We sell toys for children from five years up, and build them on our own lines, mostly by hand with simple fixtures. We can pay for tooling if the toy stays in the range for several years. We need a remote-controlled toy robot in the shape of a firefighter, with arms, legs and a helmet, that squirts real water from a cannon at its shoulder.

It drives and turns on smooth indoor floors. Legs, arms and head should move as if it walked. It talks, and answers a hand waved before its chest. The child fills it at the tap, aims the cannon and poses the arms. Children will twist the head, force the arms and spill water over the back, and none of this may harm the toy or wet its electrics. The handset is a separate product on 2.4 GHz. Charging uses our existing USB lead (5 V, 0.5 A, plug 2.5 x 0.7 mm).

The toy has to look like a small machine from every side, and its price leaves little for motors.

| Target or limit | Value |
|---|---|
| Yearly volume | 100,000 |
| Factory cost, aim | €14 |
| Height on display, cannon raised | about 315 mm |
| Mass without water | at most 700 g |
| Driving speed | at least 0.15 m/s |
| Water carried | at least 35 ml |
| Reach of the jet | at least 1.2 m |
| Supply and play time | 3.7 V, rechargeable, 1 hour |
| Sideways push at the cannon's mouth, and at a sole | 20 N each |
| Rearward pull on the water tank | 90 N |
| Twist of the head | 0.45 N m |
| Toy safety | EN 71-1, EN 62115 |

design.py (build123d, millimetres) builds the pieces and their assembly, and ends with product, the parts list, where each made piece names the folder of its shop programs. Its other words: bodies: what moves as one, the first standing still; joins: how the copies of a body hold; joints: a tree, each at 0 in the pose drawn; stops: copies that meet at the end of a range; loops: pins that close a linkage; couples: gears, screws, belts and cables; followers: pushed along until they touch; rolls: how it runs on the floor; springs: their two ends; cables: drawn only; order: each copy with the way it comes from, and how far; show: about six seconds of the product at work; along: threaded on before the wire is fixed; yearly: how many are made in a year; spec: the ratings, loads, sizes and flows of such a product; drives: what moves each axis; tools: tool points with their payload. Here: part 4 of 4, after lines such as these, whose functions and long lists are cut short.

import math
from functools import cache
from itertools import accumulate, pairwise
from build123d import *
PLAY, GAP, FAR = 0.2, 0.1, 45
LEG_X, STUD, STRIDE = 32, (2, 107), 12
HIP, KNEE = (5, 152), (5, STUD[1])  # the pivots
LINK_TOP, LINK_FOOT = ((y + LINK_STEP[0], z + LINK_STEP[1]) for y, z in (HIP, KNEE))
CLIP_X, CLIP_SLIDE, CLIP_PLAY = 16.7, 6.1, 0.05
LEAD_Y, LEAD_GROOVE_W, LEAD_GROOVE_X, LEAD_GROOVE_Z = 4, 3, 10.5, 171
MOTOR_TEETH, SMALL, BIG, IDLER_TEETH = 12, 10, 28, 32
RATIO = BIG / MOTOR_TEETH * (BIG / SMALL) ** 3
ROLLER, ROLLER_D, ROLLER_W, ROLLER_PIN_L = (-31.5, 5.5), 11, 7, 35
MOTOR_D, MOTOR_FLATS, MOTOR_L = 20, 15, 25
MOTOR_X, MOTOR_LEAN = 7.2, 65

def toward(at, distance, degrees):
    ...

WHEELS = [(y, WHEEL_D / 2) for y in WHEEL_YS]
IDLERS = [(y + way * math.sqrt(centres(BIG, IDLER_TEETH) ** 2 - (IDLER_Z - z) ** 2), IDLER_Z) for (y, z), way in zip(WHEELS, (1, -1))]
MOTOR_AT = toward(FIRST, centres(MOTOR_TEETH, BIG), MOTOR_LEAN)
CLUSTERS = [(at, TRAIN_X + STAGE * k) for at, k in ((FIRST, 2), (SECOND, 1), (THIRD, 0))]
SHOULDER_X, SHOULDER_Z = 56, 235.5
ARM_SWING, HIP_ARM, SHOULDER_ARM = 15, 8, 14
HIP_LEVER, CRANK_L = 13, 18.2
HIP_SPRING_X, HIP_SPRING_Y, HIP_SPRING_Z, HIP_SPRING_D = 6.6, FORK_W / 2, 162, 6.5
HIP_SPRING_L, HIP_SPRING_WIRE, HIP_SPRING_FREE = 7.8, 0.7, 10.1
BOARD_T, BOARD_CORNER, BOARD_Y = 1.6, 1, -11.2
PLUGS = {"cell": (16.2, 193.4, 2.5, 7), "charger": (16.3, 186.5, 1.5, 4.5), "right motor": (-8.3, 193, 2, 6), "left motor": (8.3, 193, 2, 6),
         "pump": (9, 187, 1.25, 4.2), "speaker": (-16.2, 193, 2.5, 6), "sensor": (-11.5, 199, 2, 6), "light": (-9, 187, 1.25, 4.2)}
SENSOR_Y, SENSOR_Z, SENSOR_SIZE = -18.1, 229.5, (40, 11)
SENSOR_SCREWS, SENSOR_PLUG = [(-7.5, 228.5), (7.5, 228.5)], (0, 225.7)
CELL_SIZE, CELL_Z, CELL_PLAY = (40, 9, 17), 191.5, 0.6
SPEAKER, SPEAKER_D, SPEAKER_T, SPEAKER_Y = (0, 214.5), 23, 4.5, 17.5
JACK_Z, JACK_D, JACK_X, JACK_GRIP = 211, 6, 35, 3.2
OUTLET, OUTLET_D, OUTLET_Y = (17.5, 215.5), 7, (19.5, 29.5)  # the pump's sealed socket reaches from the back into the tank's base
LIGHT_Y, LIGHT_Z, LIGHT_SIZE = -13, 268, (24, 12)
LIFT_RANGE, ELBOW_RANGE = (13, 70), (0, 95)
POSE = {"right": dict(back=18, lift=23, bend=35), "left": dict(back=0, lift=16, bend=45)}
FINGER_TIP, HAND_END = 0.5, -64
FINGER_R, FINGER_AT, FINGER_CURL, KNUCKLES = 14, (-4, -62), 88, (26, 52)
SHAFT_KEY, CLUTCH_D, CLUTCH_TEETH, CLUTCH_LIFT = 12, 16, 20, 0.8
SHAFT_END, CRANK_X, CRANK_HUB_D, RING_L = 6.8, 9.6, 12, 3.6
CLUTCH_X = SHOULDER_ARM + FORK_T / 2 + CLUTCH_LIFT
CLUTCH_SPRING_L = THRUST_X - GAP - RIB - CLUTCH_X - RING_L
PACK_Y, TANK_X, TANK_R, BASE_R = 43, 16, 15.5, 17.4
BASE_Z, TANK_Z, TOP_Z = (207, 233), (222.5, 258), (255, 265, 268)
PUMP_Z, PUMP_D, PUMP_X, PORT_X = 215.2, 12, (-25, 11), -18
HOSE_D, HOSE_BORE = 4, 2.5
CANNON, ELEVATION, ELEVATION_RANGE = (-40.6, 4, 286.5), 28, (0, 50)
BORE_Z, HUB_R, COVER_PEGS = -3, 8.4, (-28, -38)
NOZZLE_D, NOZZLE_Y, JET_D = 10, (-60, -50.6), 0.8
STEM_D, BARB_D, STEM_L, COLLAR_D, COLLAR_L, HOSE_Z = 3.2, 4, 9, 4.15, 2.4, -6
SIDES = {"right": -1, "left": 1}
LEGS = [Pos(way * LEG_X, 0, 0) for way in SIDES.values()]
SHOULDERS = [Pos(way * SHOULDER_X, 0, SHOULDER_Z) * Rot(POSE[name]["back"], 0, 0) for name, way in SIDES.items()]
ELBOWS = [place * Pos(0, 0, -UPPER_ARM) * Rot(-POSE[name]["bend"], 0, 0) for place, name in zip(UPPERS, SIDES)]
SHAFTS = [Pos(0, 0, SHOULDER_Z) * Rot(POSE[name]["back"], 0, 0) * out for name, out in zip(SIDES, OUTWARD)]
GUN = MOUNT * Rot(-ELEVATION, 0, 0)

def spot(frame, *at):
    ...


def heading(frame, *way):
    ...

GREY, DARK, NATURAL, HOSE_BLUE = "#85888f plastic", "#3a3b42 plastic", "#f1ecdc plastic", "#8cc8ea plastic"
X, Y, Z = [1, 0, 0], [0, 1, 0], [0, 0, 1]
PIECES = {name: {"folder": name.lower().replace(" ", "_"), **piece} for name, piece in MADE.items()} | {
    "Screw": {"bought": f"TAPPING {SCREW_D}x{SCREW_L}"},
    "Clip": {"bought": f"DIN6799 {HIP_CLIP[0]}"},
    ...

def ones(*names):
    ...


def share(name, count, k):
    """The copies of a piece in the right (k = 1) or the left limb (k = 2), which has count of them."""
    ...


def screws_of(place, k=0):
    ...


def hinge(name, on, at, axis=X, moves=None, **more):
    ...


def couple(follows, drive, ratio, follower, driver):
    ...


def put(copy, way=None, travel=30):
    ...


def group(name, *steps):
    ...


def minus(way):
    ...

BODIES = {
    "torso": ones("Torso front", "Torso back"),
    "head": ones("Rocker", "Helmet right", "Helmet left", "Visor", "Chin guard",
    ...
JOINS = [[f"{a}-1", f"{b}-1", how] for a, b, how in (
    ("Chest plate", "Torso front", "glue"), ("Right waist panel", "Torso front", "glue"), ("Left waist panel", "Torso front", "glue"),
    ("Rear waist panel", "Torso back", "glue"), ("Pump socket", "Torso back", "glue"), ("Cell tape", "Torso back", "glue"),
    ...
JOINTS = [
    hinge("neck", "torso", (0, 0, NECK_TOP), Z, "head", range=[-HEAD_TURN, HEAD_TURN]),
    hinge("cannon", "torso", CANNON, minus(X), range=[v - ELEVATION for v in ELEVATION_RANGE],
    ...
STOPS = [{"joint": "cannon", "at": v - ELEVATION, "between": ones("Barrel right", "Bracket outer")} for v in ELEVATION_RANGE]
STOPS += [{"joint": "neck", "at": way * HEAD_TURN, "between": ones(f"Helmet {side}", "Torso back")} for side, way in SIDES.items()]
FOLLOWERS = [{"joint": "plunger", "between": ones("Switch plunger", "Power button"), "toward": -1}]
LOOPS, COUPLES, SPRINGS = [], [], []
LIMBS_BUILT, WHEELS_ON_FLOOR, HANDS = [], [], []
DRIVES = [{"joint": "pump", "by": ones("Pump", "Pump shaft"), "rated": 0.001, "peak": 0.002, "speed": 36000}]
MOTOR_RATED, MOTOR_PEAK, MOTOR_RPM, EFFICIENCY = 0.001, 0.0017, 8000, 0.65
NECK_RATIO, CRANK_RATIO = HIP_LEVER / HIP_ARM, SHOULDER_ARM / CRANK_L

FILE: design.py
for k, (side, way) in enumerate(SIDES.items(), 1):
    Side, leg, x = side.capitalize(), LEGS[k - 1], way * LEG_X
    outward, inward = [way, 0, 0], [-way, 0, 0]

    # ---- leg
    thigh_outer, thigh_inner, thigh_panel, lever, boot_outer, boot_inner = ones(
        *(f"{Side} {name}" for name in ("thigh outer", "thigh inner", "thigh panel", "hip lever", "boot outer", "boot inner")))
    boot_right, boot_left = (boot_outer, boot_inner)[::-way]
    link, guard, instep_right, instep_left, case, lid, motor, shaft, pinion, roller, roller_pin, hip_spring, clip = (f"{name}-{k}"
        for name in (
        "Leg link", "Knee guard", "Instep right", "Instep left", "Gearbox case",
        "Gearbox lid", "Motor", "Motor shaft", "Motor pinion", "Toe roller",
        "Roller pin", "Hip spring", "Clip"))
    gears, idlers, knee_pins, pins = share("Cluster gear", 3, k), share("Idler gear", 2, k), share("Knee pin",
        2, k), share("Gear pin", 3, k) + share("Idler pin", 2, k)
    axles = list(zip(*(share(name, 2, k) for name in ("Axle", "Wheel", "Tyre", "Wheel gear"))))
    boot, stages, ends = f"{side} boot", [f"{side} {name} gear"
                                          for name in ("first", "second", "third")], [f"{side} {name}" for name in ("front", "rear")]
    BODIES |= {
        f"{side} thigh": [thigh_outer, thigh_inner, thigh_panel, lever, *screws_of("thigh", k)],
        f"{side} link": [link],
        boot: [boot_outer, boot_inner, guard, instep_right, instep_left, case, lid, motor, roller_pin,
               *knee_pins, *pins, *screws_of("boot", k), *screws_of("gearbox", k)],
        f"{side} motor": [shaft, pinion],
        f"{side} roller": [roller],
        **{name: [gear] for name, gear in zip(stages, gears)},
        **{f"{end} idler": [idler] for end, idler in zip(ends, idlers)},
        **{f"{end} wheel": list(axle) for end, axle in zip(ends, axles)},
    }
    JOINS += [[thigh_panel, thigh_outer, "glue"], [instep_right, boot_right, "glue"],
              [instep_left, boot_left, "glue"], [boot_outer, guard, "snap"], [boot_inner, guard, "snap"],
              [pinion, shaft, "press"], [f"Ear disc-{k}", f"Helmet {side}-1", "glue"],
              *([pin, half, "press"] for pin in knee_pins for half in (boot_outer, boot_inner))]
    JOINS += [join for axle, wheel, tyre, gear in axles for join in ([wheel, axle, "press"], [gear, axle, "press"], [tyre, wheel, "press"])]
    JOINTS += [
        hinge(f"{side} hip", "torso", (x, *HIP), X, f"{side} thigh", range=[-STRIDE, STRIDE]),
        hinge(f"{side} knee", f"{side} thigh", (x, *KNEE), X, boot, range=[-STRIDE, STRIDE]),
        hinge(f"{side} link", "torso", (x, *LINK_TOP), range=[-STRIDE, STRIDE]),
        hinge(f"{side} motor", boot, (x, *MOTOR_AT)),
        hinge(f"{side} roller", boot, (x, *ROLLER)),
        *(hinge(name, boot, (x, *at)) for name, (at, _) in zip(stages, CLUSTERS)),
        *(hinge(f"{end} idler", boot, (x, *at)) for end, at in zip(ends, IDLERS)),
        *(hinge(f"{end} wheel", boot, (x, *at)) for end, at in zip(ends, WHEELS)),
    ]
    LOOPS += [{"between": [f"{side} link", boot], "at": [x, *LINK_FOOT], "axis": X}]
    COUPLES += [
        couple(f"{side} rear idler", f"{side} rear wheel", -BIG / IDLER_TEETH, idlers[1], axles[1][3]),
        couple(stages[2], f"{side} rear idler", -IDLER_TEETH / SMALL, gears[2], idlers[1]),
        couple(stages[1], stages[2], -BIG / SMALL, gears[1], gears[2]),
        couple(stages[0], stages[1], -BIG / SMALL, gears[0], gears[1]),
        couple(f"{side} motor", stages[0], -BIG / MOTOR_TEETH, pinion, gears[0]),
        couple(f"{side} front idler", stages[2], -SMALL / IDLER_TEETH, idlers[0], gears[2]),
        couple(f"{side} front wheel", f"{side} front idler", -IDLER_TEETH / BIG, axles[0][3], idlers[0]),
    ]
    DRIVES += [{"joint": f"{side} rear wheel", "by": [motor, shaft], "rated": round(MOTOR_RATED * RATIO * EFFICIENCY, 3),
                "peak": round(MOTOR_PEAK * RATIO * EFFICIENCY, 3), "speed": round(6 * MOTOR_RPM / RATIO)}]
    WHEELS_ON_FLOOR += [[f"{side} rear wheel", axles[1][2]], [f"{side} front wheel", axles[0][2]], [f"{side} roller", roller]]
    SPRINGS += [{"copy": hip_spring, "from": [f"{side} thigh", [way * HIP_SPRING_X, HIP_SPRING_Y, HIP_SPRING_Z]],
                 "to": ["torso", [way * HIP_SPRING_X, HIP_SPRING_Y + HIP_SPRING_L, HIP_SPRING_Z]]}]
    LIMBS_BUILT += [
        *(group(f"{end} axle", put(axle), put(wheel, minus(X)), put(tyre, X), put(gear, X))
          for end, (axle, wheel, tyre, gear) in zip(ends, axles)),
        group(f"{side} gearbox", put(case), put(pins, X), put([motor, shaft], minus(X), 40),
              put([f"@{end} axle" for end in ends], X), put(idlers, X),
              *(put(gear, X) for gear in reversed(gears)), put(pinion, X), put(lid, X), put(screws_of("gearbox", k), X)),
        # The spring goes in slack; a gripper on the hub's flats then holds the lever at the middle while the pelvis closes
        group(f"{side} lever", put(lever), put(hip_spring, Y)),
        group(f"{side} hip", put(f"Pelvis {side}-1"), put(f"@{side} lever", inward)),
        group(f"{side} thigh", put(thigh_inner), put(link, outward), put(thigh_outer, outward), put(screws_of("thigh", k), outward)),
        group(f"{side} leg", put(f"@{side} gearbox"), put(boot_outer, outward, 50),
              put(roller_pin, inward), put(roller, inward), put(knee_pins, inward, 45),
              put(f"@{side} thigh", inward, 50), put(boot_inner, inward, 40), put(screws_of("boot", k), inward, 35),
              put(instep_right, minus(X)), put(instep_left, X), put(guard, minus(Y), 50)),
    ]

    # ---- arm
    shoulder, elbow, pose = SHOULDERS[k - 1], ELBOWS[k - 1], POSE[side]
    front, back, forearm_outer, forearm_inner, palm_half = ones(*(f"{Side} {name}" for name in ("shoulder front",
        "shoulder back", "forearm outer", "forearm inner", "palm")))
    crank, ring, spring, spindle, washer, cap, arm_outer, arm_inner, hand, hand_guard, wrist_guard = (f"{name}-{k}" for name in (
        "Shoulder crank", "Clutch ring", "Clutch spring", "Shoulder shaft", "Shoulder washer",
        "Shoulder cap", "Upper arm outer", "Upper arm inner", "Hand",
        "Hand guard", "Wrist guard"))
    BODIES |= {
        f"{side} crank": [crank],
        f"{side} clutch": [ring],
        f"{side} shoulder": [spindle, f"Shaft clip-{k}", washer, front, back, cap, *screws_of("shoulder", k)],
        f"{side} upper arm": [arm_outer, arm_inner],
        f"{side} forearm": [forearm_outer, forearm_inner, hand, palm_half, hand_guard, wrist_guard, *screws_of("forearm", k)],
    }
    JOINS += [[cap, front, "glue"], [arm_outer, arm_inner, "glue"], [hand, palm_half, "glue"],
              [hand_guard, hand, "glue"], [wrist_guard, palm_half, "glue"]]
    on_axis = [way * CLUTCH_X, 0, SHOULDER_Z]
    JOINTS += [
        hinge(f"{side} swing", "torso", on_axis, X, f"{side} crank", range=[-ARM_SWING, ARM_SWING]),
        hinge(f"{side} shoulder", f"{side} crank", spot(shoulder, 0, 0, 0), holds_by=[ring, crank]),
        {"name": f"{side} clutch", "type": "slide", "on": f"{side} shoulder", "moves": f"{side} clutch",
         "at": on_axis, "axis": outward, "range": [0, CLUTCH_LIFT]},
        hinge(f"{side} lift", f"{side} shoulder", spot(shoulder, 0, 0, 0), heading(shoulder, 0, -way, 0), f"{side} upper arm",
              range=[v - pose["lift"] for v in LIFT_RANGE], holds_by=[back, arm_outer]),
        hinge(f"{side} elbow", f"{side} upper arm", spot(elbow, 0, 0, 0), heading(elbow, -1, 0, 0), f"{side} forearm",
              range=[v - pose["bend"] for v in ELBOW_RANGE], holds_by=[forearm_outer, arm_outer]),
    ]
    STOPS += [{"joint": f"{side} lift", "at": v - pose["lift"], "between": [arm, back]}
              for v, arm in zip(LIFT_RANGE, (arm_inner, arm_outer))]
    STOPS += [{"joint": f"{side} elbow", "at": v - pose["bend"], "between": [arm_outer, forearm_outer]} for v in ELBOW_RANGE]
    COUPLES += [couple(f"{side} swing", "neck", way * CRANK_RATIO, crank, "Rocker-1")]
    FOLLOWERS += [{"joint": f"{side} clutch", "between": [ring, crank], "toward": -1}]
    SPRINGS += [{"copy": spring, "from": [f"{side} clutch", [way * (CLUTCH_X + RING_L), 0, SHOULDER_Z]],
                 "to": [f"{side} shoulder", [way * (CLUTCH_X + RING_L + CLUTCH_SPRING_L), 0, SHOULDER_Z]]}]
    HANDS += [{"on": hand, "at": spot(elbow, way * FINGER_TIP, 0, FINGER_AT[1] - FINGER_R), "payload_kg": 0}]  # it doesn't grip
    out, into, rear = heading(elbow, way, 0, 0), heading(elbow, -way, 0, 0), heading(shoulder, 0, 1, 0)
    LIMBS_BUILT += [
        group(f"{side} hand", put(hand), put(palm_half, into), put(hand_guard, out), put(wrist_guard, into)),
        group(f"{side} upper arm", put(arm_outer), put(arm_inner, into)),
        group(f"{side} forearm", put(forearm_outer), put([f"@{side} hand", f"@{side} upper arm"], into, 40),
              put(forearm_inner, into), put(screws_of("forearm", k), into)),
        group(f"{side} shaft", put(spindle), put(washer, inward, 40), put(spring, inward), put(ring, inward), put(crank, inward),
              put(f"Shaft clip-{k}", heading(SHAFTS[k - 1], 0, -1, 0))),
        group(f"{side} arm", put(f"@{side} forearm"), put(front, minus(rear)), put(f"@{side} shaft", rear),
              put(back, rear), put(screws_of("shoulder", k), rear),
              put(cap, heading(shoulder, 0, 0, 1))),
    ]

COUPLES += [couple("neck", "right hip", NECK_RATIO, "Rocker-1", "Right hip lever-1"),
            couple("left hip", "neck", -1 / NECK_RATIO, "Left hip lever-1", "Rocker-1")]
GUN_UP = heading(GUN, 0, 0, 1)
# Each arm's fork is set on its ball of the rocker, and the shaft is then swung down into the saddles of the chest
SWUNG_IN = {"turn": {"at": [0, 0, SHOULDER_Z - CRANK_L], "axis": X, "angle": -40}, "path": [[0, 4.2, 5], [0, 60, 5]]}

# Leads have no steps of their own. Each motor's goes through its thigh before that is closed, and is laid into the pelvis's groove as the leg goes on.
# Motors, light, sensor and charger are plugged in while the chest lies open; cell, speaker and pump socket with the back held 35 mm off it.
# The pump is plugged in inside the open base. The hose's upper end is shut into the barrel with the nozzle
STEPS = [
    *LIMBS_BUILT,
    group("main board", put("Main board-1"), put(ones("Switch", "Switch plunger"), minus(Y)), put("Aerial-1", Y)),
    group("chest", put("Torso front-1"), put("Chest plate-1", minus(Y)), put(ones("Right waist panel", "Left waist panel"), minus(Y)),
          put(ones("Sensor mask", "Power button"), Y, 40), put("Sensor board-1", Y),
          put(screws_of("sensor"), Y), put("@main board", Y), put(screws_of("board"), Y),
          put("Charging socket-1", Y)),
    group("back", put("Torso back-1"), put("Rear waist panel-1", Y), put(ones("Speaker", "Pump socket", "Cell tape"), minus(Y), 35),
          put("Cell-1", minus(Y))),
    group("cap", put("Filler cap-1"), put("Cap seal-1", minus(Z))),
    group("tank", put("Tank-1"), put("Grommet-1", minus(Z)), put("Strainer-1", Z, 45), put("Tank top-1", Z)),
    group("barrel", put("Barrel right-1"), put("Nozzle-1", X), put("Barrel left-1", X),
          put("Barrel hood-1", GUN_UP), put("Barrel keel-1", minus(GUN_UP))),
    group("cannon", put("Bracket outer-1"), put("@barrel", X), put("Bracket inner-1", X), put(screws_of("bracket"), X)),
    group("frame", put("@right hip"), put("Rocker-1", X), put("@left hip", X), put(screws_of("pelvis"), X), put("Link pin-1", X, 60),
          put("Helmet right-1", minus(X)), put(ones("Light board", "Visor"), X), put("Helmet left-1", X), put(screws_of("helmet"), X),
          put("Ear disc-1", minus(X)), put("Ear disc-2", X), put("Chin guard-1", minus(Y)),
          put("@right leg", minus(X), 50), put("@left leg", X, 50), put("Hip pin-1", X, 110),
          *({"put": [f"Clip-{k}"], "path": [[0, -CLIP_SLIDE, 0], [way * 10, -CLIP_SLIDE, 0]]} for k, way in enumerate(SIDES.values(), 1)),
          put("Right thigh panel-1", minus(X)), put("Left thigh panel-1", X)),
    put("@chest"), put("@frame", Y, 70), put("@right arm") | SWUNG_IN, put("@left arm") | SWUNG_IN,
    put("@back", Y, 50), put(screws_of("torso"), Y), put("@cannon", Z), put(screws_of("tenon"), Y),
    put("Tank base-1", Y), put(screws_of("pack"), Y, 50), put(ones("Pump", "Pump shaft"), Z, 40),
    put("@tank", Z, 40), put(screws_of("tank"), minus(Z)), put("@cap", Z),
    put("Hose-1") | {"in_place": "threaded"}, put("Hose tie-1") | {"in_place": "tied"},
]


LEAD_D, CELL_LEAD_D = 1, 1.3  # 26 and 22 AWG
LEAD_PITCH = LEAD_D + GAP


def cable(d, finish, *runs):
    """A cable through runs of points, each run on its body."""
    stations = [(body, Vector(at)) for body, *points in runs for at in points]
    places = [at for _, at in stations]
    ways = [(b - a).normalized() for a, b in pairwise(places)]
    return {"d": d, "finish": finish, "through": [[body, [round(v, 2) for v in at], [round(v, 3) for v in (before + after).normalized()]]
                                                  for (body, at), before, after in zip(stations, ways[:1] + ways, ways + ways[-1:])]}


def core(finish, plug, pin, runs, shift, d=LEAD_D):
    """One core; it ends in its plug on the main board, pin pitches beside the plug's middle."""
    x, z, pitch, height = PLUGS[plug]
    moved = [(body, *(Vector(at) + shift for at in points)) for body, *points in runs]
    return cable(d, finish, *moved, ("torso", *((x + pin * pitch, BOARD_Y + height + rise, z) for rise in (2.5, 0))))


def leads(plug, *runs, apart=X, d=LEAD_D):
    """A red and a black core side by side."""
    return [core(finish, plug, pin, runs, Vector(apart) * pin * (d + GAP), d)
            for finish, pin in (("red plastic", 0.5), ("black plastic", -0.5))]


def sensor_core(pin):
    """One core of the ribbon, which fans out toward both plugs: (x, y, z, pitch)."""
    way = ((0, SENSOR_Y + 4.5, SENSOR_PLUG[1], 1.5), (0, -10.2, 225.5, 1.3), (-2, -7.6, 222.5, 1.1),
           (-6.5, -7.3, 214, 1.1), (-9, -1.5, 209, 1.3), (-10.8, 2.2, 204, 1.7), (-11.4, 0.8, 200, 2))
    return core("grey plastic", "sensor", pin, [("torso", *((x + pin * pitch, y, z) for x, y, z, pitch in way))], Vector())


def motor_leads(side, way):
    x, groove = way * LEG_X, LEAD_GROOVE_X + 0.7
    return leads(f"{side} motor",
                 (f"{side} boot", (x - 15.5, *toward(MOTOR_AT, MOTOR_FLATS / 2, MOTOR_LEAN)), (x - 14.5, 26, 60), (x - 8, 18, 72), (x - 1, 10, 84)),
                 (f"{side} thigh", (x, 7, 93), (x, 9, 100), (x, 11, 108), (x, 11, 124), (x - way * 2, 12.5, 145), (x - way * 5, 11.5, 157),
                  (x - way * 11, 5.5, 162), (x - way * 17, LEAD_Y, 163)),
                 ("torso", *((way * u, v, w) for u, v, w in ((13, LEAD_Y, 165.5), (12.7, LEAD_Y, 170.5), (groove, LEAD_Y, 174),
                                                             (groove, LEAD_Y, 179.5), (10.6, 2.5, 184), (9, 2.4, 189), (8.3, 1.2, 192.3)))), apart=Y)


# The three leads from the back are about 70 mm long, and lie in loops beside the board
CABLES = [
    *(lead for side, way in SIDES.items() for lead in motor_leads(side, way)),
    *leads("cell", ("torso", (CELL_SIZE[0] / 2, 7.5, CELL_Z), (23.5, 7, CELL_Z), (26, 2, CELL_Z), (25, -5, 193), (24.5, -7.5, 199),
                    (26.5, -3, 204), (26, 5, 205), (22, 10, 205), (17, 8, 204.5), (15.5, 3, 200), (16, 1.8, 195.5)), apart=Z, d=CELL_LEAD_D),
    *leads("charger", ("torso", (JACK_X - 10, 0, JACK_Z), (21.5, 0, 209.5), (20.5, 0, 203), (21, 0, 193), (19.5, 0, 188), (17, -1.5, 186.6)), apart=Y),
    *leads("pump", ("torso", (OUTLET[0], OUTLET_Y[0] - 1, OUTLET[1]), (OUTLET[0], 14.5, 214.5), (19, 8, 213), (18.5, -2, 212.5), (15, -6, 211),
                    (9, -5, 210), (7.5, 1, 209), (8.5, 8, 207), (10.5, 7, 203.5), (12, 3.5, 199), (12.4, 0, 193), (11.5, -1, 188.5))),
    *(cable(LEAD_D, finish, ("torso", *((x + pin * LEAD_PITCH, y, z) for x, y, z in (
        (PUMP_X[1] + 0.6, PACK_Y + 4, PUMP_Z), (15, 48.5, 215.5), (17, 52, 217), (22, 51.5, 218), (27, 45, 218),
        (25, 38, 217), (19.5, 36, 216), (OUTLET[0], 33, OUTLET[1]), (OUTLET[0], OUTLET_Y[1] - 3, OUTLET[1])))))
      for finish, pin in (("red plastic", 0.5), ("black plastic", -0.5))),
    *leads("speaker", ("torso", (-9, SPEAKER_Y - 2.8, 212), (-12, 11.5, 211), (-19, 12, 210), (-26, 9, 209), (-28, 0, 208), (-25, -7, 205),
                       (-24, -7, 197), (-24.5, -3, 189), (-22.5, 2, 187.5), (-18.5, 2.6, 190), (-16.5, 0.8, 192.6))),
    *leads("light", ("head", (0, LIGHT_Y + 4.5, LIGHT_Z), (0, -3, LIGHT_Z - 0.5), (0, 0.8, 263), (0, 0.8, 245), (0, 0.8, 214)),
           ("torso", (0, 3.4, 210), (-0.3, 5.4, 207), (-4.5, 5, 202.5), (-5.8, 2.5, 196), (-6.2, 1, 190), (-8.2, -1, 187.3))),
    *(sensor_core(pin) for pin in range(-2, 3)),
    cable(HOSE_D, HOSE_BLUE, ("torso", spot(GUN, 0, 9, HOSE_Z), spot(GUN, 0, 6, HOSE_Z)),
          ("cannon", *(spot(GUN, 0, y, z) for y, z in ((-6, HOSE_Z), (-22, -4.6), (-36, BORE_Z), (NOZZLE_Y[1] + STEM_L + GAP, BORE_Z))))),
]

product = {
    "name": "Firefighter toy robot with water cannon",
    "yearly": 100000,
    "pieces": PIECES,
    "bodies": BODIES,
    "joins": JOINS,
    "joints": JOINTS,
    "stops": STOPS,
    "loops": LOOPS,
    "couples": COUPLES,
    "followers": FOLLOWERS,
    "springs": SPRINGS,
    # Rails. Cell, 3.7 V, 3 A (5 C, JST XH plug, 22 AWG): through the resettable fuse, which holds 2 A, to both H-bridges,
    # and on through the button's latch to the pump's transistor, the amplifier and the regulator.
    # It gives 0.5 A in play, and 1.95 A with all of them at their peak.
    # 3.3 V, 0.1 A, from the main board's regulator: controller, radio with its wire aerial, sound memory, sensor board and visor lamps.
    # 5 V, 0.3 A, from the USB lead at the charging socket: the charger.
    # Right and left foot motor (0.25 A rolling, 0.5 A at rated torque): the AT8833's two bridges, by twin leads through thigh and shin.
    # Each bridge chops at 0.74 A in a start, reversal or stall; the controller reads the shunts and stops a foot that is blocked for a second.
    # Pump (0.25 A): AO3400A with a flyback diode, by twin leads to and from the sealed socket in the back. Speaker (0.12 A): PAM8302A, by a twin lead.
    # Light board: AO3400A, by a twin lead in the rocker's groove. Sensor board: three controller pins, by a ribbon of five.
    # The power button is the stop: at a press the controller lets go of the latch, the bridges open, and all but the charger goes dead.
    "cables": CABLES,
    "drives": DRIVES,
    "rolls": {"along": minus(Y), "wheels": WHEELS_ON_FLOOR},
    # The tank holds 41 ml to its rim, and a little more in the filler's dome
    "tools": [*HANDS, {"on": "Tank-1", "at": [0, PACK_Y, sum(TANK_Z) / 2], "payload_kg": 0.045},
              {"on": "Nozzle-1", "at": spot(GUN, 0, NOZZLE_Y[0], BORE_Z), "payload_kg": 0}],
    "order": STEPS,
    "show": [
        {"move": {"right hip": -STRIDE, "roll": 30}, "seconds": 0.6},
        {"move": {"right hip": STRIDE, "roll": 70}, "seconds": 0.8},
        {"move": {"right hip": 0, "roll": 100}, "seconds": 0.6},
        {"move": {"right shoulder": -72, "right elbow": 40, "left lift": 45, "left elbow": -30, "cannon": -ELEVATION}, "seconds": 1.4},
        {"move": {"cannon": 20, "pump": 1440, "left shoulder": -54, "right lift": 25}, "seconds": 1.5},
        {"light": True, "move": {"cannon": 0, "pump": 2880}, "seconds": 1.1},
    ],
    "spec": {"grams": 700, "size": [None, None, 315], "volts": 3.7, "run_hours": 1,
             # A child's push at the end of the cannon and sideways at a sole, and the pull and twist that a toy must bear
             "loads": [{"on": "Nozzle-1", "newtons": 20, "way": X, "at": spot(GUN, 0, NOZZLE_Y[0], BORE_Z)},
                       {"on": "Tank base-1", "newtons": 90, "way": Y, "at": [TANK_X, PACK_Y + BASE_R, sum(BASE_Z) / 2]},
                       {"on": "Left boot inner-1", "newtons": 20, "way": X, "at": [LEG_X - 29, 10, 8]},
                       {"joint": "neck", "newton_metres": 0.45}],
             # The pump gives 130 ml/min: from the tank through the hose into the bracket, and from the nozzle's barb to the jet
             "flows": [{"of": "water", "bar": 0, "in": [TANK_X, PACK_Y, TANK_Z[1] - 5], "out": spot(GUN, 0, 10, HOSE_Z), "bore": 0.5},
                       {"of": "water", "bar": 0.2, "in": spot(GUN, 0, NOZZLE_Y[1] + 7, BORE_Z),
                        "out": spot(GUN, 0, NOZZLE_Y[1] - 4.6, BORE_Z), "bore": JET_D}]},
}
